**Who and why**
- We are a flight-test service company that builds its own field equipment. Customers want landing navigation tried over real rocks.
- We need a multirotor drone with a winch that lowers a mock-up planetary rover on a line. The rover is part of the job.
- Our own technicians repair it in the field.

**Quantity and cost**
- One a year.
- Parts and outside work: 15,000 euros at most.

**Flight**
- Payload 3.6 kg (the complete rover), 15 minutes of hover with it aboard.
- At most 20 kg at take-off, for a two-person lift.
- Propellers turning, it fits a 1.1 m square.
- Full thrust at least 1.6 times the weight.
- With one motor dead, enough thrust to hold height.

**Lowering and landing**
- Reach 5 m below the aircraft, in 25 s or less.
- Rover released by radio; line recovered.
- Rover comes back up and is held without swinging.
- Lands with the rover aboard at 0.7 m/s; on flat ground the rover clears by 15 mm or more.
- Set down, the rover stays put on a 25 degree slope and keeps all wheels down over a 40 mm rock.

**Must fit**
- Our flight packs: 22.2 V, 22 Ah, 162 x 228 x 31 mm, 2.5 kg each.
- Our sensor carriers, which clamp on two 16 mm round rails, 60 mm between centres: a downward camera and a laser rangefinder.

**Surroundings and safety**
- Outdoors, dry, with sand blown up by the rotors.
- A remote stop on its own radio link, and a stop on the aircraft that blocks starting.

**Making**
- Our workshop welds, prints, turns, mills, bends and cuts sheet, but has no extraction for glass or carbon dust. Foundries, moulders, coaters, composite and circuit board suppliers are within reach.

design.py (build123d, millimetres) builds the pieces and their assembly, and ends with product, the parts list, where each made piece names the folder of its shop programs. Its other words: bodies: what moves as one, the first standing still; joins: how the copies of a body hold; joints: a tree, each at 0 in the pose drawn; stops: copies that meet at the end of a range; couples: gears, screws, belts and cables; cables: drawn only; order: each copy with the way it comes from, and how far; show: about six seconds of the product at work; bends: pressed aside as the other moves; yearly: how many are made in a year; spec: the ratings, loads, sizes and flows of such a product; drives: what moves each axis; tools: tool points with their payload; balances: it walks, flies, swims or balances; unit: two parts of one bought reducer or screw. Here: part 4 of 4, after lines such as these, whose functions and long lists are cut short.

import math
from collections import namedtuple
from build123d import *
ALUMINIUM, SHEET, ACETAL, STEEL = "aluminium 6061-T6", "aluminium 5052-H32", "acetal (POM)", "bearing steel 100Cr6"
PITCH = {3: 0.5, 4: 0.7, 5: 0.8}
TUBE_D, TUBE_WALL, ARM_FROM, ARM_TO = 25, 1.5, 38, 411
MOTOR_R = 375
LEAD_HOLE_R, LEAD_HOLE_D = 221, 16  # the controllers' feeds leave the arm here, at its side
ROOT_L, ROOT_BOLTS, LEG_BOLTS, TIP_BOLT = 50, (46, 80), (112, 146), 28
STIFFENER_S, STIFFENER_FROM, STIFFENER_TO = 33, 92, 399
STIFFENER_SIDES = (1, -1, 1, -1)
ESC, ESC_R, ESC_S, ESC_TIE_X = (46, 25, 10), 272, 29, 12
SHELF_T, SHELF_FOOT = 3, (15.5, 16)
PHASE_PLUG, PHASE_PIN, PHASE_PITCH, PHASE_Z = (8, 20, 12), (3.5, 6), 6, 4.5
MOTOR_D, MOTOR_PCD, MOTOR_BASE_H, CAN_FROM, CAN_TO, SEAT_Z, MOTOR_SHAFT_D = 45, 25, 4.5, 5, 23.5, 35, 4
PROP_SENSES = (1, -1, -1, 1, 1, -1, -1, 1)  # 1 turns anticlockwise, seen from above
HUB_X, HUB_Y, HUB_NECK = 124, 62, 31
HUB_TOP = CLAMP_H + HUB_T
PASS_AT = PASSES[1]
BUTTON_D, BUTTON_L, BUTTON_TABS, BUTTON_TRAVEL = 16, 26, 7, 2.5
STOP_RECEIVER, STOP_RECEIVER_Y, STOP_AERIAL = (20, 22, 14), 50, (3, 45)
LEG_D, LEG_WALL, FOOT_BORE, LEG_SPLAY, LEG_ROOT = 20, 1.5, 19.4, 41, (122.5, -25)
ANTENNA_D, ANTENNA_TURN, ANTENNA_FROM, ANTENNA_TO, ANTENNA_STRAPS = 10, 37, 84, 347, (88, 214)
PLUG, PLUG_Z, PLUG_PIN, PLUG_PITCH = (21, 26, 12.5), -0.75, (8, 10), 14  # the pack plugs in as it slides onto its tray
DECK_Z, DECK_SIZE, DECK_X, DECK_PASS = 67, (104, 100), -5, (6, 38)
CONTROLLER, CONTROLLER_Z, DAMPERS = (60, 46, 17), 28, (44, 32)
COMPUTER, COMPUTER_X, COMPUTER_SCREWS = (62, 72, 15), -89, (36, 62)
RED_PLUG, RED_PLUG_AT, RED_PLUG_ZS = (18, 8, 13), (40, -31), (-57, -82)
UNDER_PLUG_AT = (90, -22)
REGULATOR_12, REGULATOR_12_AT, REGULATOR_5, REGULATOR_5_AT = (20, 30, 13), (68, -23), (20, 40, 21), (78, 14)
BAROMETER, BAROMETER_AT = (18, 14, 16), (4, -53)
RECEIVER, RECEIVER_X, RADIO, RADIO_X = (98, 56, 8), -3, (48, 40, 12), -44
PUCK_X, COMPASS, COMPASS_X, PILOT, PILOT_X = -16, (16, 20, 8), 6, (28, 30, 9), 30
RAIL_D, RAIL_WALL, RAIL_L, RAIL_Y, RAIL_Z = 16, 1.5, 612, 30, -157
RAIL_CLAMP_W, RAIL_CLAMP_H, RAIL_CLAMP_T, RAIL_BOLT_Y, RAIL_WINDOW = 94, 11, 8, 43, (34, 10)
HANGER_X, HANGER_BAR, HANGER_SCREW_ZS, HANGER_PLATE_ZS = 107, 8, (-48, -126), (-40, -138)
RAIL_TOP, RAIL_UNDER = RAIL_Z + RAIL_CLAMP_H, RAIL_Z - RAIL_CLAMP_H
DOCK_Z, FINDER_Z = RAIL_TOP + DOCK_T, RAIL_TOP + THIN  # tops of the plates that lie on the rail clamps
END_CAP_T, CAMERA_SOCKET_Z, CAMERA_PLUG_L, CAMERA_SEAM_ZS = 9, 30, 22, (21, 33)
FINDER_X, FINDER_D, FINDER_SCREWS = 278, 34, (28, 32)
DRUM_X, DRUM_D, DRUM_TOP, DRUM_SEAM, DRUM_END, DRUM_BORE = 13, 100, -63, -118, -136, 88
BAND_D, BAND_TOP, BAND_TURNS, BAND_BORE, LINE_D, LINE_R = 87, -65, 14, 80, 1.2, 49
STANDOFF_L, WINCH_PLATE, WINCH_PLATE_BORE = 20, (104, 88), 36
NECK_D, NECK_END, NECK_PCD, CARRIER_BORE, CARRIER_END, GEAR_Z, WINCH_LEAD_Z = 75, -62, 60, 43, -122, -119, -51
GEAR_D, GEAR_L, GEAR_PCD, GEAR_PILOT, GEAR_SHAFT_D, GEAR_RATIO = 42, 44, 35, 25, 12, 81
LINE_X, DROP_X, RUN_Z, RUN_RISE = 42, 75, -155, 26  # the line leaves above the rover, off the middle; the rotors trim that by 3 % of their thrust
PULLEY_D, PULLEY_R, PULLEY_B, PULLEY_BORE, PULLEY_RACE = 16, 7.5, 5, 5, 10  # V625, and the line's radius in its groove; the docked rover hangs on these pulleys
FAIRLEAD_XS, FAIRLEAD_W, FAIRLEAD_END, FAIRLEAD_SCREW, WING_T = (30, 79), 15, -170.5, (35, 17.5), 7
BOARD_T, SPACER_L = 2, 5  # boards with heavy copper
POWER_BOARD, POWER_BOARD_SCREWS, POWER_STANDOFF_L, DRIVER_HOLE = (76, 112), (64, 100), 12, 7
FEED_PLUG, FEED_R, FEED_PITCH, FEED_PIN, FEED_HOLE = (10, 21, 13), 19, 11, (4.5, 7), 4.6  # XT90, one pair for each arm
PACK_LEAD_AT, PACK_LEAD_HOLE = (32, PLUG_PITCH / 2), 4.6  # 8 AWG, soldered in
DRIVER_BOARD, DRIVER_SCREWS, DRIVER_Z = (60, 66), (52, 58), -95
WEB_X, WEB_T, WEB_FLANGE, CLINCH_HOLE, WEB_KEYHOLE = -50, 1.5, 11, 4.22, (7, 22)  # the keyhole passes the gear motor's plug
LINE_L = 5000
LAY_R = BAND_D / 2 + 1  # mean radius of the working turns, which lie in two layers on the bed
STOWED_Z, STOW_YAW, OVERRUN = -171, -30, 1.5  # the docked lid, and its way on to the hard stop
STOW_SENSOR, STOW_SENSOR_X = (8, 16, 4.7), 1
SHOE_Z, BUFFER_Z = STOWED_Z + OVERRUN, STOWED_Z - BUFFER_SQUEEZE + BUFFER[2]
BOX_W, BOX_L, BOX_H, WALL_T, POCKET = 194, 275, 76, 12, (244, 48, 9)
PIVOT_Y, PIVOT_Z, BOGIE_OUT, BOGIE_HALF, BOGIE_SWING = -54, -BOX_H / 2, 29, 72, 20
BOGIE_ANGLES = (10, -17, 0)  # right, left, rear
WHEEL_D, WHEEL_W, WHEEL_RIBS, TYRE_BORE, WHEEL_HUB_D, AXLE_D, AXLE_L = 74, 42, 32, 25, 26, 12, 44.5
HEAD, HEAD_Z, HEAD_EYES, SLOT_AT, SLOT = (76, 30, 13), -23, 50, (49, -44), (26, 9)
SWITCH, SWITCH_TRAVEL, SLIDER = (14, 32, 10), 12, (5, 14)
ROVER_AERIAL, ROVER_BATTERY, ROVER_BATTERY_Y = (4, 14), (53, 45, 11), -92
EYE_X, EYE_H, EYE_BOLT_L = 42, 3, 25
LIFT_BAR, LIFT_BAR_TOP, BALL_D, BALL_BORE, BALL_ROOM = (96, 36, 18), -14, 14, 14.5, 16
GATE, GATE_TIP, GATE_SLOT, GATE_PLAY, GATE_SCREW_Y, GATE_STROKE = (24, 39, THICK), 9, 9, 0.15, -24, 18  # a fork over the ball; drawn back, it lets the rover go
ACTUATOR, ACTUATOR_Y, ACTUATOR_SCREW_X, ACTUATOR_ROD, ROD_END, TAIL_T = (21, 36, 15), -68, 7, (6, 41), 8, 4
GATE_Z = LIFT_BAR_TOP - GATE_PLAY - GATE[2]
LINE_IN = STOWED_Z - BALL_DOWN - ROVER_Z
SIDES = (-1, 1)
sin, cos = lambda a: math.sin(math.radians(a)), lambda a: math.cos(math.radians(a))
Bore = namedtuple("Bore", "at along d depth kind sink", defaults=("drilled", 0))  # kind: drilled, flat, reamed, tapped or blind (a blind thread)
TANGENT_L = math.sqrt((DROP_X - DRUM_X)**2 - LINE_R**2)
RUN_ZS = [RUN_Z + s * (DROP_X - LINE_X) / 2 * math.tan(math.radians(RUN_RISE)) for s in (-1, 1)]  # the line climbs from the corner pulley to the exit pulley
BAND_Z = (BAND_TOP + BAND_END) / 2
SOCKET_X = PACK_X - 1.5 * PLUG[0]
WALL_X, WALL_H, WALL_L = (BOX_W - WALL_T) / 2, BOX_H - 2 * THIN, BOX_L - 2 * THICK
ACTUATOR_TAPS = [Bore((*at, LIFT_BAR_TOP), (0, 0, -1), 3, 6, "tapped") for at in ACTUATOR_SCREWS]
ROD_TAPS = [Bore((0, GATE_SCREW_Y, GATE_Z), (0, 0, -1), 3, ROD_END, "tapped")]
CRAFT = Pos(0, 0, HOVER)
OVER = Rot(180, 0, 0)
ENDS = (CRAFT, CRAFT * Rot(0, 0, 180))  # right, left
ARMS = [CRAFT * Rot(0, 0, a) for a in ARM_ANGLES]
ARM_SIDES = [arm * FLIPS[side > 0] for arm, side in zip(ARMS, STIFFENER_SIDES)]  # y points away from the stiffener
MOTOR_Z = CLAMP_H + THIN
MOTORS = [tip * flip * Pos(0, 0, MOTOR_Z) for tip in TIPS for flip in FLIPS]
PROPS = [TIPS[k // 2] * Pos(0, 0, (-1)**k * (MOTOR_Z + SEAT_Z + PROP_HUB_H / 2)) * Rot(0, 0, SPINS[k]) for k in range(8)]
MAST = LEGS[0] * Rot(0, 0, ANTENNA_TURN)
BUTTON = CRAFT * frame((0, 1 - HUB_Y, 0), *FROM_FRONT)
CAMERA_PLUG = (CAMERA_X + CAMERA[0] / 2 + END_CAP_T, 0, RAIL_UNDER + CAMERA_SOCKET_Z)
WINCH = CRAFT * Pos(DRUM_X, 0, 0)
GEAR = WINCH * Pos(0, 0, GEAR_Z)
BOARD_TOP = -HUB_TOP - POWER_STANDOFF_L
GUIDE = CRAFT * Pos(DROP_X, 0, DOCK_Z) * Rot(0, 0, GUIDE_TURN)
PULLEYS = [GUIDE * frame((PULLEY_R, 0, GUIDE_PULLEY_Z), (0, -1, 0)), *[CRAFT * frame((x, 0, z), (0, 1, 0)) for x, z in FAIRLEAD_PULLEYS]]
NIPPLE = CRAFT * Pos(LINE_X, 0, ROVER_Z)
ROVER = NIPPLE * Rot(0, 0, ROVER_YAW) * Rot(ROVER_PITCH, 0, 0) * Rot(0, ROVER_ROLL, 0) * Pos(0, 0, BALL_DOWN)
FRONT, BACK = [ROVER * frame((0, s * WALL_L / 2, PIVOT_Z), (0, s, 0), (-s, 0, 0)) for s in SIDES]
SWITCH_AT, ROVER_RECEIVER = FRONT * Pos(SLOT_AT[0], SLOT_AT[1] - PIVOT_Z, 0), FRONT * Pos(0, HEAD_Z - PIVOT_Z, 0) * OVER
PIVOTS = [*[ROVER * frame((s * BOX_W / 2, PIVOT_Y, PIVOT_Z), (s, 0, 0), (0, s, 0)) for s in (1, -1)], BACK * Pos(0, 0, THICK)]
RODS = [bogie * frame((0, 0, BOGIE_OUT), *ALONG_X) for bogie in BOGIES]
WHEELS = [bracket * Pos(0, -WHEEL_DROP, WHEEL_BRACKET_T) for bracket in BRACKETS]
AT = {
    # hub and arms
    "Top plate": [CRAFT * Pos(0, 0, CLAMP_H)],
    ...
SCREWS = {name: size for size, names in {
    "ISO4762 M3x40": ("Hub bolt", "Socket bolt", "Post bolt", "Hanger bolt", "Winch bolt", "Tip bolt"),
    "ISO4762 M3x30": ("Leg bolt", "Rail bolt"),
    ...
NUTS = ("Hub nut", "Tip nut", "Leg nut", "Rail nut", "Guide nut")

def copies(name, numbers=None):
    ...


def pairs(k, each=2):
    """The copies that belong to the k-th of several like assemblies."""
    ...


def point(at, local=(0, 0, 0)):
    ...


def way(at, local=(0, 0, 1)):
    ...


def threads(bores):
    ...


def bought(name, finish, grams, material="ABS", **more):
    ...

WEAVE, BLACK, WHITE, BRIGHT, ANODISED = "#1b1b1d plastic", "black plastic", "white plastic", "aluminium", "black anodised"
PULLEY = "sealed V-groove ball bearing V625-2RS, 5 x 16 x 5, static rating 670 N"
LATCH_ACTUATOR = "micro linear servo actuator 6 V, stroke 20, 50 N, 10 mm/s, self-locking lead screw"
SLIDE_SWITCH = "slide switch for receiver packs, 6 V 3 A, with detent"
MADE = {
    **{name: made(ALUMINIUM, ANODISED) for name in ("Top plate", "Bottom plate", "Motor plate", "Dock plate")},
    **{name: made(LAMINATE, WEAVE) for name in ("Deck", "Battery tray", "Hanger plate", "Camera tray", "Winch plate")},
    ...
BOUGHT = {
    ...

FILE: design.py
    "Line winding": bought("braided Vectran line 1.2 mm, 1.3 kN, 6.2 m", "#cfc48e fabric", 7, "fabric", flexible=True),
    "Pulley inner ring": bought(PULLEY, "steel", 2.0, STEEL),
    "Pulley outer ring": bought(PULLEY, "steel", 3.0, STEEL),
    "Line eyelet": bought("ceramic line eyelet 10 x 4.4 x 3.5", WHITE, 0.8, "glass"),
    "Stow sensor": bought("inductive proximity switch, flat, 16 x 8 x 4.7, 10 to 30 V, NPN, 2 mm on aluminium", BLACK, 3),
    "Ball nipple": bought("ball nipple 14 mm for cord", "steel", 10, "stainless steel 304"),
    **{name: bought(f"hexagon standoff M3 x {length}, female-female, 5.5 across flats, brass", "chrome", grams, "brass C360",
                    threads=threads([Bore((0, 0, z), (0, 0, s), 3, length / 2, "tapped") for z, s in ((0, 1), (length, -1))]))
       for name, length, grams in (("Standoff", STANDOFF_L, 3.52), ("Board standoff", POWER_STANDOFF_L, 2.11))},
    "Spacer": bought("round spacer M3 x 5, bore 3.2, outside 6, nylon", WHITE, 0.115, "PA6"),
    "Clinch nut": {"bought": "CLINCH M3"},
    "Eye bolt": bought(f"folding ring screw M4 x {EYE_BOLT_L}, stainless A2", "steel", 4.6, "stainless steel 304",
                       threads=[{"male": True, "d": 4, "pitch": PITCH[4], "from": [0, 0, 0], "to": [0, 0, -EYE_BOLT_L]}]),
    "Latch actuator": bought(LATCH_ACTUATOR, BLACK, 17, threads=threads(ACTUATOR_TAPS)),
    "Latch rod": bought(LATCH_ACTUATOR, BRIGHT, 4, ALUMINIUM, threads=threads(ROD_TAPS)),
    "Rover receiver": bought("radio control receiver 2.4 GHz, 6 V, with a stub aerial, holds its output without a signal", BLACK, 11),
    "Rover battery": bought("nickel metal hydride receiver battery pack 6 V 0.7 Ah, with a resettable fuse", "#2f7a45 plastic", 62, "PVC"),
    "Rover switch": bought(SLIDE_SWITCH, BLACK, 6),
    "Switch slider": bought(SLIDE_SWITCH, "#d9a441 plastic", 0.4),
    "Drag washer": bought("disc spring washer for ball bearings 21.7 x 12.3 x 0.35, 0.75 high, 46 N", "blackened steel", 0.7, "spring steel", flexible=True),
    "Pivot pin": bought("slotted spring pin ISO 8752 4 x 24, heavy duty, 11.24 kN", "blackened steel", 1.4, "spring steel"),
    "Pivot bush": bought("sintered bronze bush 12 x 16 x 20", "bronze", 11.61, "sintered bronze"),
    "Tyre": bought("ribbed rubber model tyre 74 x 42, bore 25", "black rubber", 74, "rubber"),
    **{name: {"bought": size} for name, size in SCREWS.items()},
    **{name: {"bought": "ISO10511 M3"} for name in NUTS},
    "Pulley nut": {"bought": "ISO7040 M5"},
}

PROP_COPIES = [f"Propeller {'ccw' if sense > 0 else 'cw'}-{PROP_SENSES[:k + 1].count(sense)}" for k, sense in enumerate(PROP_SENSES)]
ROTOR_NAMES = [f"{arm} {deck} rotor" for arm in ("front left", "front right", "rear right", "rear left") for deck in ("upper", "lower")]
BOGIE_NAMES = ("right bogie", "left bogie", "rear bogie")
WHEEL_NAMES = [f"{name} wheel" for name in ("front right", "middle right", "middle left", "front left", "rear right", "rear left")]
PULLEY_NAMES = ("guide pulley", "corner pulley", "exit pulley")
ROD_COPIES = ("Bogie rod-1", "Bogie rod-2", "Rear rod-1")


def every(*names):
    return [copy for name in names for copy in copies(name)]


def one(k, *names):
    return [f"{name}-{k}" for name in names]


BODIES = {
    "frame": [],
    **{name: [*one(k, "Motor can", "Motor cap", "Motor shaft", "Prop washer"), PROP_COPIES[k - 1], *copies("Prop screw", pairs(k))] for k, name in enumerate(ROTOR_NAMES, 1)},
    "drum": every("Drum", "Drum hub", "Drum screw", "Key", "Winch output", "Bearing outer ring", "Line winding"),
    "winch rotor": every("Winch rotor"),
    **{name: one(k, "Pulley outer ring") for k, name in enumerate(PULLEY_NAMES, 1)},
    "stop button": every("Button plunger"),
    "nipple": every("Ball nipple"),
    "rover": every("Lid", "Floor", "Front plate", "Back plate", "Side wall", "Lid screw", "Trim weight", "Trim screw", "Floor screw", "End screw", "Lifting bar", "Eye bolt", "Dummy head", "Head screw",
                   "Lid pad", "Lid cleat", "Pivot boss", "Pivot bush", "Boss screw", "Dock socket", "Latch actuator", "Actuator screw", "Rover receiver", "Rover battery", "Rover switch"),
    "latch": every("Latch gate", "Gate screw", "Latch rod"),
    "rover switch": every("Switch slider"),
    **{name: [*one(k, "Pivot shaft", "Pivot pin", "Pivot screw"), ROD_COPIES[k - 1], *copies("Bracket screw", pairs(k, 4)),
              *[copy for n in pairs(k) for copy in one(n, "Wheel cap", "Cap screw", "Wheel bracket", "Stub axle", "Axle screw", "Drag washer")]] for k, name in enumerate(BOGIE_NAMES, 1)},
    **{name: one(k, "Wheel hub", "Tyre") for k, name in enumerate(WHEEL_NAMES, 1)},
}


def hinge(name, on, at, moves=None, **more):
    return {"name": name, "type": "hinge", "on": on, "moves": moves or name, "at": point(at), "axis": way(at), **more}


def levelled(yaw):
    """The settings of the rover's ball and bogies that bring it level at that yaw."""
    swing = Rot(0, 0, yaw) * ROVER.inverse()
    across, along, (x, y, z) = way(swing, (1, 0, 0)), way(swing, (0, 1, 0)), way(swing)
    ball = {"sway.tilt": math.atan2(x, z), "sway.lean": math.asin(y), "sway.turn": math.atan2(across[1], along[1])}
    return {**{name: round(math.degrees(a), 2) for name, a in ball.items()}, **{name: -a for name, a in zip(BOGIE_NAMES, BOGIE_ANGLES)}}


MM_A_DEGREE = math.radians(LAY_R)  # up to 10 % more on top of a heap
DOCKED, PAID_OUT = -LINE_IN / MM_A_DEGREE, (LINE_L - LINE_IN) / MM_A_DEGREE
FAIRLEAD_EXIT = point(CRAFT, (LINE_X, 0, FAIRLEAD_END))
JOINTS = [
    *[hinge(name, "frame", Pos(at.position)) for name, at in zip(ROTOR_NAMES, PROPS)],
    hinge("winch", "frame", WINCH * Pos(0, 0, DRUM_SEAM) * OVER, "drum", range=[DOCKED, PAID_OUT], after=levelled(STOW_YAW)),
    hinge("winch rotor", "frame", GEAR * Pos(0, 0, GEAR_L) * OVER),
    *[hinge(name, "frame", at) for name, at in zip(PULLEY_NAMES, PULLEYS)],
    {"name": "stop button", "type": "slide", "on": "frame", "moves": "stop button", "at": point(BUTTON), "axis": way(BUTTON, (0, 0, -1)), "range": [0, BUTTON_TRAVEL],
     "holds_by": ["Button plunger-1", "Stop button-1"]},
    {"name": "line", "type": "cord", "on": "frame", "moves": "nipple", "at": FAIRLEAD_EXIT, "axis": [0, 0, -1], "range": [-LINE_IN, LINE_L - LINE_IN]},
    {"name": "sway", "type": "ball", "on": "nipple", "moves": "rover", "at": point(NIPPLE), "axis": [0, 0, 1], "slack": True},
    {"name": "latch", "type": "slide", "on": "rover", "moves": "latch", "at": point(ROVER, (0, GATE_SCREW_Y, GATE_Z - ROD_END / 2)), "axis": way(ROVER, (0, -1, 0)), "range": [0, GATE_STROKE]},
    {"name": "rover switch", "type": "slide", "on": "rover", "moves": "rover switch", "at": point(SWITCH_AT), "axis": way(SWITCH_AT, (0, 1, 0)), "range": [0, SWITCH_TRAVEL],
     "holds_by": ["Switch slider-1", "Rover switch-1"]},
    *[hinge(name, "rover", at, range=[-BOGIE_SWING - a, BOGIE_SWING - a], holds_by="load") for name, at, a in zip(BOGIE_NAMES, PIVOTS, BOGIE_ANGLES)],
    *[hinge(name, BOGIE_NAMES[k // 2], at * Pos(0, 0, AXLE_L / 2), holds_by=one(k + 1, "Drag washer", "Wheel hub")) for k, (name, at) in enumerate(zip(WHEEL_NAMES, WHEELS))],
]

JOINS = [
    *[[clamp, f"Arm-{k}", "clamp"] for k in range(1, 5) for clamp in copies("Arm clamp", pairs(k, 4))],
    *[[clamp, rail, "clamp"] for clamp in copies("Rail clamp") for rail in copies("Rail")],
    *[[saddle, f"Stiffener-{k}", "glue"] for k in range(1, 5) for saddle in copies("Saddle", pairs(k, 3))],
    *[[*one(k, "Controller shelf", "Arm"), "glue"] for k in range(1, 5)],
    *[[tie, held, "tie"] for k in range(1, 5) for tie in copies("Controller tie", pairs(k)) for held in [f"Arm-{k}", *copies("Speed controller", pairs(k))]],
    *[[tie, "Hanger plate-2", "tie"] for tie in copies("Hanger tie")],
    *[[socket, "Power board-1", "solder"] for socket in copies("Feed socket")],
    *[[*one(k, plug, socket), "press"] for plug, socket in (("Phase plug", "Speed controller"), ("Feed plug", "Feed socket"), ("Battery plug", "Battery socket")) for k in range(1, len(AT[plug]) + 1)],
    *[[band, held, "tie"] for k in range(1, 5) for n in pairs(k, 3) for band in one(n, "Arm strap") for held in one(k, "Arm", "Stiffener")],
    *[[band, held, "tie"] for band in copies("Antenna strap") for held in ("Leg-1", "Antenna-1")],
    *[[band, held, "tie"] for k in (1, 2) for band in copies("Pack strap", pairs(k)) for held in one(k, "Battery tray", "Battery pack")],
    *[[plug, host, "press"] for plug, host in zip(copies("Tube plug") + copies("Foot"), every("Arm", "Stiffener", "Leg"))],
    *[[*one(k, "Grommet", "Arm"), "snap"] for k in range(1, 5)],
    ["Bracket grommet-1", "Driver bracket-1", "snap"],
    ["Plate grommet-5", "Deck-1", "snap"],
    *[[grommet, "Bottom plate-1", "snap"] for grommet in copies("Plate grommet", pairs(1))],
    *[[grommet, "Top plate-1", "snap"] for grommet in copies("Plate grommet", (3, 4, 6))],
    ["Lead sleeve-1", "Carrier-1", "press"],
    *[[*one(k, "Keeper cap", "Keeper screw"), "press"] for k in range(1, 5)],
    *[[pad, f"Battery tray-{k}", "glue"] for k in (1, 2) for pad in copies("Pack pad", pairs(k))],
    *[[*one(k, "End pad", "Battery bracket"), "glue"] for k in range(1, 5)],
    *[[unit, "Top plate-1", "glue"] for unit in every("Damper", "Computer regulator", "Avionics regulator", "Barometer") + copies("Red plug", (1, 2))],
    *[[unit, "Bottom plate-1", "glue"] for unit in copies("Stop receiver") + copies("Red plug", (6, 7))],
    *[[unit, f"Controller shelf-{k}", "glue"] for k in range(1, 5) for unit in copies("Speed controller", pairs(k))],
    *[[unit, "Front plate-1", "glue"] for unit in every("Rover receiver", "Rover switch")],

    ["Rover battery-1", "Floor-1", "glue"],
    *[[damper, "Flight controller-1", "glue"] for damper in copies("Damper")],
    *[[unit, "Deck-1", "glue"] for unit in every("Satellite receiver", "Satellite antenna", "Compass", "Pilot receiver")],
    ["Data radio-1", "Satellite receiver-1", "glue"],
    *[[plug, "Hanger post-3", "glue"] for plug in copies("Red plug", (3, 4))],
    ["Red plug-5", "Rangefinder board-1", "glue"],
    *[[unit, "Fairlead-1", "glue"] for unit in every("Line eyelet", "Dock buffer", "Stow sensor")],
    *[[nut, "Driver bracket-1", "press"] for nut in copies("Clinch nut")],
    ["Bearing outer ring-1", "Drum-1", "press"],
    ["Bearing outer ring-2", "Drum hub-1", "press"],
    ["Line winding-1", "Drum-1", "linked"],  # knotted through the drum's flange
    *[[pad, "Lid-1", "glue"] for pad in every("Lid pad", "Lid cleat")],
    # bushes and spring pins are sold oversize for their holes, and are drawn as fitted
    *[[*one(k, inner, outer), "press"] for k in (1, 2, 3) for inner, outer in (("Pivot bush", "Pivot boss"), ("Pivot pin", "Pivot shaft"))],
    *[[*one(k, "Tyre", "Wheel hub"), "press"] for k in range(1, 7)],
]


# ---------------------------------------------------------------- order of assembly

def put(name, numbers=None, side=(0, 0, 1), travel=60, along=(), **more):
    """Steps for a piece's copies, each from a side of its own frame; along: the other parts of the same unit."""
    steps = {}
    for k in numbers or range(1, len(AT[name]) + 1):
        steps.setdefault(k if along else tuple(way(AT[name][k - 1], side)), []).append(k)
    return [{"put": copies(name, ks) + [copy for k in ks for copy in one(k, *along)], "from": way(AT[name][ks[0] - 1], side), "travel": travel, **more} for ks in steps.values()]


def wound(name):
    return [{"put": [copy], "in_place": "wound"} for copy in copies(name)]


def group(name, steps, side, travel=150):
    return [{"group": name, "steps": steps}, {"put": ["@" + name], "from": list(side), "travel": travel}]


def first(*names):
    return [{"put": list(names)}]


ABOVE, BELOW, PLUS_X, PLUS_Y, MINUS_Y = (0, 0, 1), (0, 0, -1), (1, 0, 0), (0, 1, 0), (0, -1, 0)

HUB_STEPS = [
    *first("Bottom plate-1"), *put("Plate grommet", pairs(1), travel=10),
    *put("Battery socket"), *put("Battery socket screw", travel=20), *put("Stop receiver"),
    *group("power", [*first("Power board-1"), *put("Feed socket", travel=20), *put("Board standoff", travel=20), *put("Power board screw", travel=15)], BELOW, 60),
    *put("Board standoff screw", travel=20),
    *put("Root clamp", (2, 4, 6, 8), MINUS_Y),
    *[step for k in range(1, 5) for step in group(f"arm {k}", [
        *first(f"Arm-{k}"),
        *[step for n, side in zip((2, 1, 3, 4), (BELOW, BELOW, ABOVE, ABOVE)) for step in put("Arm clamp", [4 * (k - 1) + n], side, 130)],
        *put("Grommet", [k], PLUS_Y, 20)], ABOVE, 60)],
    *put("Root clamp", (1, 3, 5, 7), PLUS_Y), *put("Feed plug", travel=40),
    *put("Battery bracket", side=PLUS_X),
    *group("button", [*first("Button holder-1"), *put("Stop button", along=["Button plunger"]), *put("Button nut", side=BELOW)], ABOVE, 60),
    *group("top", [*first("Top plate-1"), *put("Plate grommet", (3, 4, 6), travel=10), *put("Vision computer"), *put("Computer screw")], ABOVE, 80),
    *put("Hub bolt"), *put("Hub nut", travel=20),
    *put("Leg socket", side=MINUS_Y), *put("Socket bolt"),
    *put("Deck post"), *put("Post bolt"),
    *put("Keeper screw", travel=25), *put("Keeper cap", travel=15),
]

ARM_STEPS = [
    *[step for k, name in enumerate(ROTOR_NAMES, 1) for step in group(name, [
        *first(f"Motor plate-{k}"),
        {"put": one(k, "Motor base", "Motor stator", "Motor can", "Motor cap", "Motor shaft") + copies("Motor bearing", pairs(k)), "from": way(MOTORS[k - 1]), "travel": 30},
        *put("Motor screw", pairs(k, 4), travel=20)], way(MOTORS[k - 1]), 60)],
    *put("Tip bolt"), *put("Tip nut", travel=20),
    *[step for k, side in enumerate(STIFFENER_SIDES, 1) for step in put("Saddle", pairs(k, 3), (side, 0, 0), 40) + put("Stiffener", [k], PLUS_X, STIFFENER_TO)],
    *wound("Arm strap"),
    *put("Controller shelf", side=PLUS_X, travel=30), *put("Speed controller", travel=30), *wound("Controller tie"), *put("Phase plug", travel=15),
    *put("Tube plug", travel=30),
]

LEG_STEPS = [
    *put("Leg", side=PLUS_X), *put("Leg bolt", travel=45), *put("Leg nut", travel=15), *put("Foot", travel=20),
    *put("Antenna", side=PLUS_X, travel=20), *wound("Antenna strap"),
]

BEARING_PARTS = ("Bearing inner ring", "Bearing balls")
WINCH_STEPS = [
    *first("Winch plate-1"),
    *put("Standoff"),
    *group("driver", [*first("Driver bracket-1"), *put("Clinch nut", travel=10)], BELOW),
    *put("Standoff screw", travel=20), *put("Driver screw", travel=20),
    *group("drum", [
        *first("Carrier-1"),
        *group("gear motor", [*first(*every("Winch gearbox", "Winch output", "Winch motor", "Winch rotor", "Winch brake")), *put("Key", travel=10)], ABOVE),
        *put("Gearbox screw", travel=20), *put("Lead sleeve", side=BELOW, travel=20),
        *group("shell", [*first("Drum-1"), *put("Bearing outer ring", [1], BELOW, along=BEARING_PARTS)], BELOW),
        *put("Snap ring", [1], BELOW, 80), *put("Snap ring", [2], BELOW, 40),
        *group("drum hub", [*first("Drum hub-1"), *put("Bearing outer ring", [2], along=BEARING_PARTS)], BELOW, 50),
        *put("Drum screw", travel=35),
        *wound("Line winding")], BELOW),
    *put("Carrier screw", travel=20),
    *put("Bracket grommet", travel=10), *put("Spacer", travel=10), *put("Winch board", travel=20), *put("Winch board screw", travel=20),
]

RAIL_STEPS = [
    *first("Rail clamp-1"), *put("Rail", side=PLUS_X, travel=30),
    *[step for k in range(2, 7) for step in put("Rail clamp", [k], travel=RAIL_L)],
    *group("dock", [
        *first("Dock plate-1"),
        *group("guide", [*first("Guide post-1"), *put("Pulley inner ring", [1], BELOW, 20, ["Pulley outer ring"]), *put("Guide pulley screw", travel=30), *put("Pulley nut", [1], travel=15)], ABOVE, 30),
        *group("fairlead", [*first("Fairlead-1"), *[{"put": one(k, "Pulley inner ring", "Pulley outer ring"), "from": ABOVE, "travel": 35} for k in (3, 2)],
                            *put("Pulley screw", travel=30), *put("Pulley nut", (2, 3), travel=15), *put("Line eyelet", side=BELOW, travel=25), *put("Stow sensor", travel=15),
                            *put("Dock buffer", travel=20)], BELOW, 30),
        *put("Guide screw", travel=20), *put("Guide nut", travel=30)], ABOVE),
    *put("Hanger post"), *put("Dock bolt"),
    *[step for k in (1, 2) for step in group(f"hanger {k}", [*first(f"Hanger plate-{k}"), *put("Guard", [k], PLUS_X, 20), *put("Guard screw", pairs(k), travel=15)], way(ENDS[k - 1], PLUS_X), 40)],
    *put("Hanger screw", travel=15),
    {"group": "camera", "steps": [*first("Camera tray-1"), *put("Camera", travel=30, along=["Camera end cap"]), *put("Camera screw", travel=15), *put("Lens", side=BELOW)]},
    {"put": ["@camera"], "path": [[-3.5, 0, 0], [0, 0, -100]]},
    *group("rangefinder", [*first("Rangefinder plate-1"), *put("Rangefinder head", travel=90, along=("Rangefinder lid", "Rangefinder barrel", "Rangefinder hood", "Rangefinder board")),
                           *put("Rangefinder screw", travel=80)], ABOVE),
    *put("Rail bolt"), *put("Rail nut", travel=20),
    *put("Red plug", (3, 4, 5), travel=20), *put("Camera plug", travel=30),
]

DECK_STEPS = [
    *put("Damper", travel=80), *put("Flight controller"), *put("Computer regulator"), *put("Avionics regulator"), *put("Barometer"), *put("Red plug", (1, 2)),
    *group("deck", [*first("Deck-1"), *put("Plate grommet", [5], travel=10), *put("Satellite receiver", travel=20), *put("Data radio", travel=20), *put("Satellite antenna", travel=20), *put("Compass", travel=20),
                    *put("Pilot receiver", travel=20, along=["Receiver aerials"])], ABOVE, 60),
    *put("Deck screw", travel=20),
    *put("Battery tray", side=PLUS_X, travel=200), *put("Tray screw", travel=20), *put("Pack pad", travel=10), *put("End pad", travel=10),
]


def from_inside(name, *moves):
    """Comes down into the open box, then along the moves, which are given in its own frame from its place outward."""
    return [{"put": [copy], "path": [*[way(at, move) for move in moves], way(ROVER, (0, 0, 2 * BOX_H))]} for copy, at in zip(copies(name), AT[name])]


def wheel_steps(k):
    return [*first(f"Wheel bracket-{k}"), *put("Wheel cap", [k], PLUS_X, 30), *put("Bracket screw", pairs(k), travel=20),
            *group(f"wheel {k}", [*first(f"Wheel hub-{k}"), *put("Tyre", [k]), *put("Stub axle", [k]), *put("Drag washer", [k], BELOW, 10)], way(WHEELS[k - 1]), 60), *put("Axle screw", [k], travel=20)]


ROVER_STEPS = [
    *first("Floor-1"), *put("Trim weight"), *put("Trim screw", travel=20), *put("Rover battery"), *put("Side wall", side=BELOW), *put("Floor screw", travel=20),
    *group("front", [*first("Front plate-1"), *put("Dummy head", travel=20), *put("Head screw", travel=20), *put("Rover receiver", travel=25),
                     *put("Rover switch", side=BELOW, travel=25, along=["Switch slider"])], way(FRONT), 60),
    *put("Back plate"), *put("End screw", travel=20),
    *[step for k in (1, 2, 3) for step in group(f"boss {k}", [*first(f"Pivot boss-{k}"), *put("Pivot bush", [k], travel=30), *put("Pivot shaft", [k], travel=40),
                                                           *put("Pivot pin", [k], travel=35)], way(PIVOTS[k - 1]), 40)],
    *from_inside("Boss screw", (0, 0, 30)),
    *put("Bogie rod", travel=120), *put("Rear rod", travel=180), *put("Pivot screw", travel=20),
    *[step for k in range(1, 7) for step in group(f"post {k}", wheel_steps(k), way(RODS[(k - 1) // 2], (0, 0, (-1)**k)), 60)],
    *put("Cap screw", travel=20),
    *group("lid", [*first("Latch actuator-1", "Latch rod-1"), *put("Latch gate", travel=10), *put("Gate screw", travel=15), *put("Dock socket", travel=20), *put("Actuator screw", travel=15),
                   {"put": ["Ball nipple-1"], "from": way(ROVER, BELOW), "travel": 30}, *put("Lifting bar", side=BELOW, travel=30), *put("Lid", travel=20), *put("Eye bolt", travel=35),
                   *put("Lid pad", travel=10), *put("Lid cleat", travel=10)], way(ROVER), 60),
    *put("Lid screw", travel=20),
]

ORDER = [
    *HUB_STEPS, *ARM_STEPS,
    *group("winch", WINCH_STEPS, BELOW), *put("Winch bolt"),
    *put("Red plug", (6, 7), travel=20),
    *group("rails", RAIL_STEPS, BELOW, 200), *put("Hanger bolt"), *wound("Hanger tie"),
    *LEG_STEPS, *DECK_STEPS,
    *group("rover", ROVER_STEPS, BELOW, 200),
    *[{"put": [copy], "from": way(motor), "travel": 30} for copy, motor in zip(PROP_COPIES, MOTORS)], *put("Prop washer", travel=20), *put("Prop screw", travel=20),
    *put("Battery pack", side=PLUS_X, travel=200, along=["Battery plug"]), *wound("Pack strap"),
]


# ---------------------------------------------------------------- cables

def cable(d, finish, *corners, at=CRAFT, bend=None, body="frame"):
    """Runs straight from corner to corner, and round each at a little over three diameters."""
    corners, radius = [Vector(c) for c in corners], bend or 3.2 * d
    through = [(corners[0], corners[1] - corners[0])]
    for a, b, c in zip(corners, corners[1:], corners[2:]):
        come, go = (b - a).normalized(), (c - b).normalized()
        half = come.get_angle(go) / 2
        reach = radius * sin(half) / cos(half)
        through += [(b - come * reach, come), (b + (go - come).normalized() * (radius / cos(half) - radius), come + go), (b + go * reach, go)]
    through.append((corners[-1], corners[-1] - corners[-2]))
    return {"d": d, "finish": finish, "through": [[body, point(at, p), way(at, v.normalized())] for p, v in through]}


def mirrored(signs, *corners):
    return [[s * v for s, v in zip(signs, c)] for c in corners]


def on_craft(at, local):
    return Vector(point(at, local)) - CRAFT.position


RED, DARK, YELLOW, PALE, BLUE, PINK, CORD = "#c62828 rubber", "black rubber", "#d9b92a rubber", "white rubber", "#3553c4 rubber", "#d0407a rubber", "#cfc48e fabric"
WIRE_D, SIGNAL_D, LEAD_Z = 3, 1.5, MOTOR_Z + 2.5  # 14 AWG silicone wire
ESC_INNER, ESC_OUTER, ESC_LEAD_Z = ESC_R - ESC[0] / 2, ESC_R + ESC[0] / 2 + PHASE_PLUG[2], SHELF_T / 2 + PHASE_Z
WALL_ANGLE = 62  # the leads cross the arm's grommet at this slant
LEAD_RUN_Z, SENSOR_LEAD_Z = RAIL_TOP - 7, SHOE_Z + STOW_SENSOR[2] - 1.2  # under the dock plate, above the docked rover
STOP_PLUG_Y, SIDE_PLUG_X, SIDE_PLUG_Y, SIDE_PLUG_Z = 25, 9, POWER_BOARD[1] / 2 - 2, BOARD_TOP + 3
UNDER_PLUG_X, UNDER_PLUG_YS = UNDER_PLUG_AT[0], [UNDER_PLUG_AT[1] + s * RED_PLUG[0] / 2 for s in SIDES]
COAX_AT, CAMERA_LEAD_AT, TRIGGER_AT = [(x - PASS_AT[0], y + PASS_AT[1]) for x, y in ((-1.5, -1.5), (1, 1), (-2.1, 1.8))]
DRIVER_PLUG_YS = (-14.5, 8, 8)  # supply and winch unit above, stow sensor below
DRIVER_PLUG_X, DRIVER_TOP, DRIVER_END = WEB_X - WEB_T - SPACER_L - BOARD_T - 3, DRIVER_Z + DRIVER_BOARD[1] / 2, DRIVER_Z - DRIVER_BOARD[1] / 2
FC_X, FC_Y, FC_Z = CONTROLLER[0] / 2, CONTROLLER[1] / 2, CONTROLLER_Z + CONTROLLER[2] / 2
COMPUTER_END, COMPUTER_TOP = COMPUTER_X + COMPUTER[0] / 2, HUB_TOP + COMPUTER[2]
RADIO_Z, RADIO_END = DECK_Z - RECEIVER[2] - RADIO[2] / 2, RADIO_X - RADIO[0] / 2
HANGER_PLUG = (HANGER_X - HANGER_BAR / 2 - RED_PLUG[2] / 2, -RAIL_BOLT_Y - HANGER_BAR / 2)
MAST_TOP = [on_craft(MAST, ((LEG_D + ANTENNA_D) / 2, 0, t)) for t in (ANTENNA_FROM, ANTENNA_FROM - 7)]
SWITCH_Y, RECEIVER_Y = -WALL_L / 2 + SWITCH[2] / 2, -WALL_L / 2 + PILOT[2] / 2


def through_grommet(inside, outside, z, shift):
    """The two corners of a lead that leaves the arm; shift: along the arm, from the middle of the hole."""
    return [(LEAD_HOLE_R + shift + (s - (TUBE_D - TUBE_WALL) / 2) * cos(WALL_ANGLE) / sin(WALL_ANGLE), s, z) for s in (inside, outside)]


def feed(arm, pole, deck):
    """From the arm's plug on the power board to one of its two controllers."""
    s, z = pole * (4 - 1.6 * deck), 1.6 * deck - 0.6
    corners = [(FEED_R, s, BOARD_TOP + 2 * FEED_PLUG[2]), (FEED_R, s, 6.2), (60, s, 6.2), (100, s, z), (140, 1.7 * pole, z)]
    free = -STIFFENER_SIDES[arm]
    out = [*through_grommet(1.7 * pole * free, ESC_S + 3 * pole * free, z, -1.9 * pole * free), (ESC_INNER, ESC_S + 3 * pole * free, deck * ESC_LEAD_Z)]
    return cable(WIRE_D, RED if pole > 0 else DARK, *corners, *mirrored((1, free, 1), *out), at=ARMS[arm])


def signal(arm, deck):
    """From under the flight controller, down the middle of the hub and along the arm."""
    free, s = -STIFFENER_SIDES[arm], 1.1 * deck
    corners = [(2.7, s, CONTROLLER_Z), (2.7, s, 9), (120, s, 9), (190, s, 4), *through_grommet(s, 20 + deck, 4, -deck), (ESC_INNER, 20 + deck, deck * ESC_LEAD_Z)]
    return cable(SIGNAL_D, PALE, *mirrored((1, free, 1), *corners), at=ARMS[arm])


def phase(arm, deck, k):
    """One of a motor's three leads, in the open air."""
    s, near = ESC_S + k * PHASE_PITCH, k * (WIRE_D + 0.4)
    corners = [(ESC_OUTER, s, ESC_LEAD_Z), (ESC_OUTER + 7 + 2 * k, s, ESC_LEAD_Z), (MOTOR_R - TIP_BOLT - 9 + 2 * k, near, LEAD_Z), (MOTOR_R - math.sqrt((MOTOR_D / 2 - 1)**2 - near**2), near, LEAD_Z)]
    return cable(WIRE_D, DARK, *mirrored((1, 1, deck), *corners), at=ARM_SIDES[arm])


def rover_leads(finishes, *corners):
    """The cores of a servo lead, one above the other."""
    return [cable(SIGNAL_D, finish, *corners, at=ROVER * Pos(0, 0, 1.2 * SIGNAL_D * ((len(finishes) - 1) / 2 - k)), body="rover") for k, finish in enumerate(finishes)]


def line():
    cord = cable(LINE_D, CORD, on_craft(GUIDE, (TANGENT_L, 0, BAND_Z - DOCK_Z)), (DROP_X, 0, BAND_Z), (DROP_X, 0, RUN_ZS[0]), (LINE_X, 0, RUN_ZS[1]),
                 (LINE_X, 0, FAIRLEAD_END), bend=PULLEY_R)
    cord["through"].append(["nipple", point(NIPPLE, (0, 0, BALL_D / 2)), list(BELOW)])
    return cord


# Rails
#   22.2 V: two protected packs in parallel, 160 A in hover and 325 A for seconds at full thrust, each by its QS8 plug and two 8 AWG leads that are soldered into the power board.
#     The packs go on last and come off first.
#   22.2 V switched: eight transistors in the board's plus line, which hold themselves on from their own gates, so that a lead that shakes loose in flight cuts nothing and a short stop stays a stop.
#     Only the start relay of the radio stop receiver makes the drives live. Its stop relay cuts rotors and winch, whose brake then closes, from wherever the operator stands.
#     The button at the front does the same, and while it is latched in nothing can start: it is pressed before anyone works on the aircraft, and never with the rotors turning.
#   22.2 V 4 A, switched and fused: winch board, whose bridge limits the motor to 2.7 A.
#   22.2 V 3 A, unswitched and fused: stop receiver and avionics regulator.
#   12 V 3 A: computer regulator, unswitched and fused, to the vision computer and through it to the camera.
#   5 V 5 A: avionics regulator, to the flight controller and through it and the computer to every other sensor and radio.
#   6 V 1 A in the rover: its own pack, through the switch in the front plate to the receiver and through that to the latch actuator.
# Drives and sensors
#   Each rotor motor, 20 A in hover and 40 A at full thrust: its own 60 A speed controller, by three 14 AWG leads on a keyed plug.
#     The controller's limit of 52 A in the phases sets full thrust, so that fresh packs can't overload motors, plugs or board.
#     Two 14 AWG feeds and a signal lead run in the arm to each controller; their bullet ends pass the grommet one by one, and the arm's four feeds share an XT90 plug.
#   Winch motor, its Hall sensors, which also count the line, and its brake: bridge, inputs and brake switch of the winch board, by one ten-core cable;
#     that board is fed and commanded through the power board. It reads the motor's current, which tells touchdown, a slack line and a stall, and then stops the drum.
#   Stow sensor: input of the winch board, between the rails; it also zeroes the count.
#   Latch actuator: the rover's receiver, on a channel of its own. It draws the gate after touchdown, or under load to drop the rover, and the line is wound back in.
#   Rangefinder, barometer, compass, pilot's receiver: flight controller. Camera, satellite receiver, data radio: vision computer.
CABLES = [
    *[phase(arm, deck, k) for arm in range(4) for deck in SIDES for k in (-1, 0, 1)],
    *[feed(arm, pole, deck) for arm in range(4) for deck in SIDES for pole in SIDES],
    *[signal(arm, deck) for arm in range(4) for deck in SIDES],
    *[cable(6.5, finish, *mirrored((1, sy, 1), (*PACK_LEAD_AT, BOARD_TOP), (*PACK_LEAD_AT, PLUG_Z), (SOCKET_X - PLUG[0] / 2, PACK_LEAD_AT[1], PLUG_Z)), at=end) for end in ENDS for sy, finish in ((1, RED), (-1, DARK))],
    cable(2, RED, (0, 1 - HUB_Y + BUTTON_L + BUTTON_TABS, 0), (0, 7.5 - STOP_PLUG_Y, 0), (0, -STOP_PLUG_Y, BOARD_TOP)),
    cable(2.5, RED, (0, STOP_RECEIVER_Y - STOP_RECEIVER[1] / 2, -8), (0, STOP_PLUG_Y, -8), (0, STOP_PLUG_Y, BOARD_TOP)),
    cable(2.5, DARK, (0, 0, CONTROLLER_Z), (0, 0, BOARD_TOP)),
    cable(2.5, RED, (SIDE_PLUG_X, SIDE_PLUG_Y, SIDE_PLUG_Z), (SIDE_PLUG_X, HUB_Y + 6, SIDE_PLUG_Z), (SIDE_PLUG_X, HUB_Y + 6, 30), (REGULATOR_5_AT[0], HUB_Y + 6, 30), (REGULATOR_5_AT[0], REGULATOR_5_AT[1] + REGULATOR_5[1] / 2, 30)),
    cable(2.5, YELLOW, (SIDE_PLUG_X, -SIDE_PLUG_Y, SIDE_PLUG_Z), (SIDE_PLUG_X, -64, SIDE_PLUG_Z), (50, -64, SIDE_PLUG_Z), (70, -2, SIDE_PLUG_Z),
          (UNDER_PLUG_X, -2, SIDE_PLUG_Z), (UNDER_PLUG_X, UNDER_PLUG_YS[1], SIDE_PLUG_Z)),
    cable(2.5, YELLOW, (UNDER_PLUG_X, UNDER_PLUG_YS[0], SIDE_PLUG_Z), (UNDER_PLUG_X, -36, SIDE_PLUG_Z), (PASS_AT[0] - 1.5, PASS_AT[1] + 1.5, SIDE_PLUG_Z - 1), (PASS_AT[0] - 1.5, PASS_AT[1] + 1.5, 27),
          (REGULATOR_12_AT[0], PASS_AT[1] + 1.5, 27), (REGULATOR_12_AT[0], REGULATOR_12_AT[1] - REGULATOR_12[1] / 2, 27)),
    *[cable(2, finish, (a, RED_PLUG_AT[1], z), (b, RED_PLUG_AT[1], z)) for z, finish in ((23, YELLOW), (27, RED))
      for a, b in ((REGULATOR_12_AT[0] - REGULATOR_12[0] / 2, RED_PLUG_AT[0] + RED_PLUG[0] / 2), (RED_PLUG_AT[0] - RED_PLUG[0] / 2, RED_PLUG[0] / 2 - RED_PLUG_AT[0]), (-RED_PLUG_AT[0] - RED_PLUG[0] / 2, COMPUTER_END))],
    cable(2.5, RED, (REGULATOR_5_AT[0] - REGULATOR_5[0] / 2, 6, 33), (FC_X, 6, 33)),
    cable(3, DARK, (COMPUTER_END, 0, 31), (-FC_X, 0, 31)),
    cable(1.5, PINK, (6.5, BAROMETER_AT[1] + BAROMETER[1] / 2, 31), (6.5, -39, 31), (6.5, -31, FC_Z), (6.5, 2.5 - FC_Y, FC_Z)),
    cable(1.5, BLUE, (COMPASS_X, COMPASS[1] / 2, 74), (DECK_PASS[0], DECK_PASS[1] + 2, 76), (DECK_PASS[0], DECK_PASS[1] + 2, 34), (DECK_PASS[0], FC_Y, 34)),
    cable(1.5, PALE, (PILOT_X, PILOT[1] / 2, 75), (PILOT_X, DECK_PASS[1], 75), (DECK_PASS[0] + 2, DECK_PASS[1], 75), (DECK_PASS[0] + 2, DECK_PASS[1], 39), (DECK_PASS[0] + 2, FC_Y, 39)),
    cable(1.5, DARK, (PUCK_X, 12, 74), (PUCK_X, DECK_PASS[1] - 1, 74), (DECK_PASS[0] - 2, DECK_PASS[1] - 1, 74), (DECK_PASS[0] - 2, DECK_PASS[1] - 1, 62), (DECK_PASS[0] - 2, RECEIVER[1] / 2, 62)),
    cable(4.5, PALE, (RADIO_END, -12, RADIO_Z), (-99, -12, RADIO_Z), (-108, -12, COMPUTER_TOP)),
    cable(3, DARK, (RECEIVER_X - RECEIVER[0] / 2, -4, 63), (-60, -4, 63), (-79, -4, 70), (-100, -4, 59), (-110, -4, COMPUTER_TOP)),
    cable(2.5, DARK, *MAST_TOP, (-130, -103, -76), (*COAX_AT, -72), (*COAX_AT, 41), (RADIO_X - 14, -42, 44), (RADIO_X - 14, -30, RADIO_Z), (RADIO_X - 14, -RADIO[1] / 2, RADIO_Z)),
    cable(4, DARK, (CAMERA_PLUG[0] + CAMERA_PLUG_L, 0, CAMERA_PLUG[2]), (-142, 0, CAMERA_PLUG[2]), (-126, -55, CAMERA_PLUG[2]), (*CAMERA_LEAD_AT, CAMERA_PLUG[2]), (*CAMERA_LEAD_AT, 29),
          (CAMERA_LEAD_AT[0], -COMPUTER[1] / 2, 29)),
    cable(1.5, PINK, (CAMERA_PLUG[0] + CAMERA_PLUG_L, -2.8, CAMERA_PLUG[2]), (-150, -2.8, CAMERA_PLUG[2]), (-134, -56, -152), (-104, -58, -146), (-100, -55, -128), (*TRIGGER_AT, -122), (*TRIGGER_AT, 26),
          (TRIGGER_AT[0], -COMPUTER[1] / 2, 26)),
    cable(3, DARK, (FINDER_X - FINDER_D / 2 - BOARD_T - RED_PLUG[2], 0, FINDER_Z + 12), (228, 0, FINDER_Z + 12), (228, 0, RAIL_Z), (146, 0, RAIL_Z), (124, -14, -138), (124, -54, -138), (HANGER_PLUG[0], -54, -138),
          (*HANGER_PLUG, -110), (*HANGER_PLUG, RED_PLUG_ZS[1] - RED_PLUG[0] / 2)),
    cable(3, DARK, (*HANGER_PLUG, RED_PLUG_ZS[1] + RED_PLUG[0] / 2), (*HANGER_PLUG, RED_PLUG_ZS[0] - RED_PLUG[0] / 2)),
    cable(3, DARK, (*HANGER_PLUG, RED_PLUG_ZS[0] + RED_PLUG[0] / 2), (*HANGER_PLUG, -40), (HANGER_PLUG[0], PASS_AT[1] - 2, -26), (HANGER_PLUG[0], PASS_AT[1] - 2, 36), (52, -8, 38), (FC_X, -8, 38)),
    cable(4, YELLOW, (-SIDE_PLUG_X, -SIDE_PLUG_Y, SIDE_PLUG_Z), (-SIDE_PLUG_X, -67, SIDE_PLUG_Z), (-50, -67, SIDE_PLUG_Z), (-UNDER_PLUG_X, -41, SIDE_PLUG_Z),
          (-UNDER_PLUG_X, UNDER_PLUG_YS[0], SIDE_PLUG_Z)),
    cable(4, RED, (-UNDER_PLUG_X, UNDER_PLUG_YS[1], SIDE_PLUG_Z), (-UNDER_PLUG_X, 2, SIDE_PLUG_Z), (-64, 4, -32), (DRIVER_PLUG_X, DRIVER_PLUG_YS[0], -48),
          (DRIVER_PLUG_X, DRIVER_PLUG_YS[0], DRIVER_TOP - 4)),
    cable(5, DARK, (DRUM_X - 16, 0, WINCH_LEAD_Z), (-28, 0, WINCH_LEAD_Z), (DRIVER_PLUG_X - 1, 0, WINCH_LEAD_Z - 2.5), (DRIVER_PLUG_X - 1, 0, DRIVER_TOP - 7)),
    cable(2, "#9a5a32 rubber", (STOW_SENSOR_X - STOW_SENSOR[0] / 2, 0, SENSOR_LEAD_Z), (-12, 0, SENSOR_LEAD_Z), (-26, 3, LEAD_RUN_Z), (DRIVER_PLUG_X, DRIVER_PLUG_YS[2], LEAD_RUN_Z),
          (DRIVER_PLUG_X, DRIVER_PLUG_YS[2], DRIVER_END + 4)),
    *rover_leads((RED, DARK), (ROVER_BATTERY[0] / 2, ROVER_BATTERY_Y, -68), (SLOT_AT[0], ROVER_BATTERY_Y, -68), (SLOT_AT[0], -116, -52), (SLOT_AT[0], SWITCH[2] - WALL_L / 2, -52)),
    *rover_leads((RED, DARK), (SLOT_AT[0] - SWITCH[0] / 2, SWITCH_Y, SLOT_AT[1]), (36, SWITCH_Y, SLOT_AT[1]), (20, RECEIVER_Y, HEAD_Z - 10), (PILOT[0] / 2, RECEIVER_Y, HEAD_Z - 10)),
    *rover_leads((PALE, RED, DARK), (-8, PILOT[2] - WALL_L / 2, HEAD_Z), (-8, -114, HEAD_Z), (-55, -110, -50), (-55, -70, -50), (-20, -98, HEAD_Z), (0, -98, HEAD_Z),
                 (0, ACTUATOR_Y - ACTUATOR[1] / 2, HEAD_Z)),  # with a loop, so that the lid comes off
    line(),
]

FULL_THRUST, LANDING_PULL = 41, 390  # N: one rotor at 7,800 rpm, less 15 % in a coaxial pair, so 1.6 times the weight in all; the line in a hard landing with the rover docked
HARD_LANDING = 400  # N: a pack at 16 g, over the 11 g as the aircraft sets down at 0.8 m/s
SPIN_UP = {name: sense * 1080 for name, sense in zip(ROTOR_NAMES, PROP_SENSES)}


def flying(turns, **moves):
    return {**{name: turns * angle for name, angle in SPIN_UP.items()}, **moves}


product = {
    "name": "Sky crane multirotor with winch and mock-up rover",
    "yearly": 1,
    "pieces": {**{name: {"folder": name.lower().replace(" ", "_"), **piece} for name, piece in MADE.items()}, **BOUGHT},
    "bodies": BODIES,
    "joins": JOINS,
    "joints": JOINTS,
    "stops": [{"joint": name, "at": s * BOGIE_SWING - a, "between": one(k, "Pivot pin", "Pivot boss")} for k, (name, a) in enumerate(zip(BOGIE_NAMES, BOGIE_ANGLES), 1) for s in SIDES],
    "couples": [{"follows": "line", "drive": "winch", "ratio": MM_A_DEGREE, "drum": "Drum-1"},
                {"follows": "winch rotor", "drive": "winch", "ratio": GEAR_RATIO, "between": ["Winch rotor-1", "Winch output-1"], "unit": True}],
    "drives": [*[{"joint": name, "by": one(k, "Motor stator", "Motor can"), "rated": 0.8, "peak": 1, "speed": 46800} for k, name in enumerate(ROTOR_NAMES, 1)],
               {"joint": "winch", "by": ["Winch motor-1", "Winch output-1"], "rated": 4.8, "peak": 5.3, "speed": 360, "brake": True},
               {"joint": "latch", "by": ["Latch actuator-1", "Latch rod-1"], "rated": 40, "peak": 50, "speed": 10}],
    "bends": [[buffer, "Lid-1"] for buffer in copies("Dock buffer")],
    "tools": [{"on": "Ball nipple-1", "at": point(NIPPLE), "payload_kg": 3.6}],
    "balances": True,
    "cables": CABLES,
    "order": ORDER,
    "show": [{"move": flying(1, winch=-30, **levelled(STOW_YAW)), "seconds": 1},
             {"move": flying(2, winch=DOCKED), "seconds": 1},
             {"move": flying(4, winch=3000), "seconds": 2, "steady": True},
             {"move": flying(5, **{"right bogie": -BOGIE_SWING - 5, "left bogie": BOGIE_SWING + 5}), "seconds": 1, "steady": True},
             {"move": flying(6, latch=GATE_STROKE), "seconds": 1.8, "steady": True}],
    "spec": {"grams": 16800, "volts": 22.2, "watts": 3300, "run_hours": 0.25,
             "loads": [*[{"on": base, "newtons": FULL_THRUST, "way": list(ABOVE)} for base in copies("Motor base", pairs(1))],
                       {"on": "Battery tray-1", "newtons": HARD_LANDING, "way": list(BELOW)},
                       {"on": "Pulley inner ring-3", "newtons": LANDING_PULL, "way": list(BELOW)},
                       {"on": "Pulley inner ring-1", "newtons": LANDING_PULL, "way": way(GUIDE, PLUS_X)}]},
}
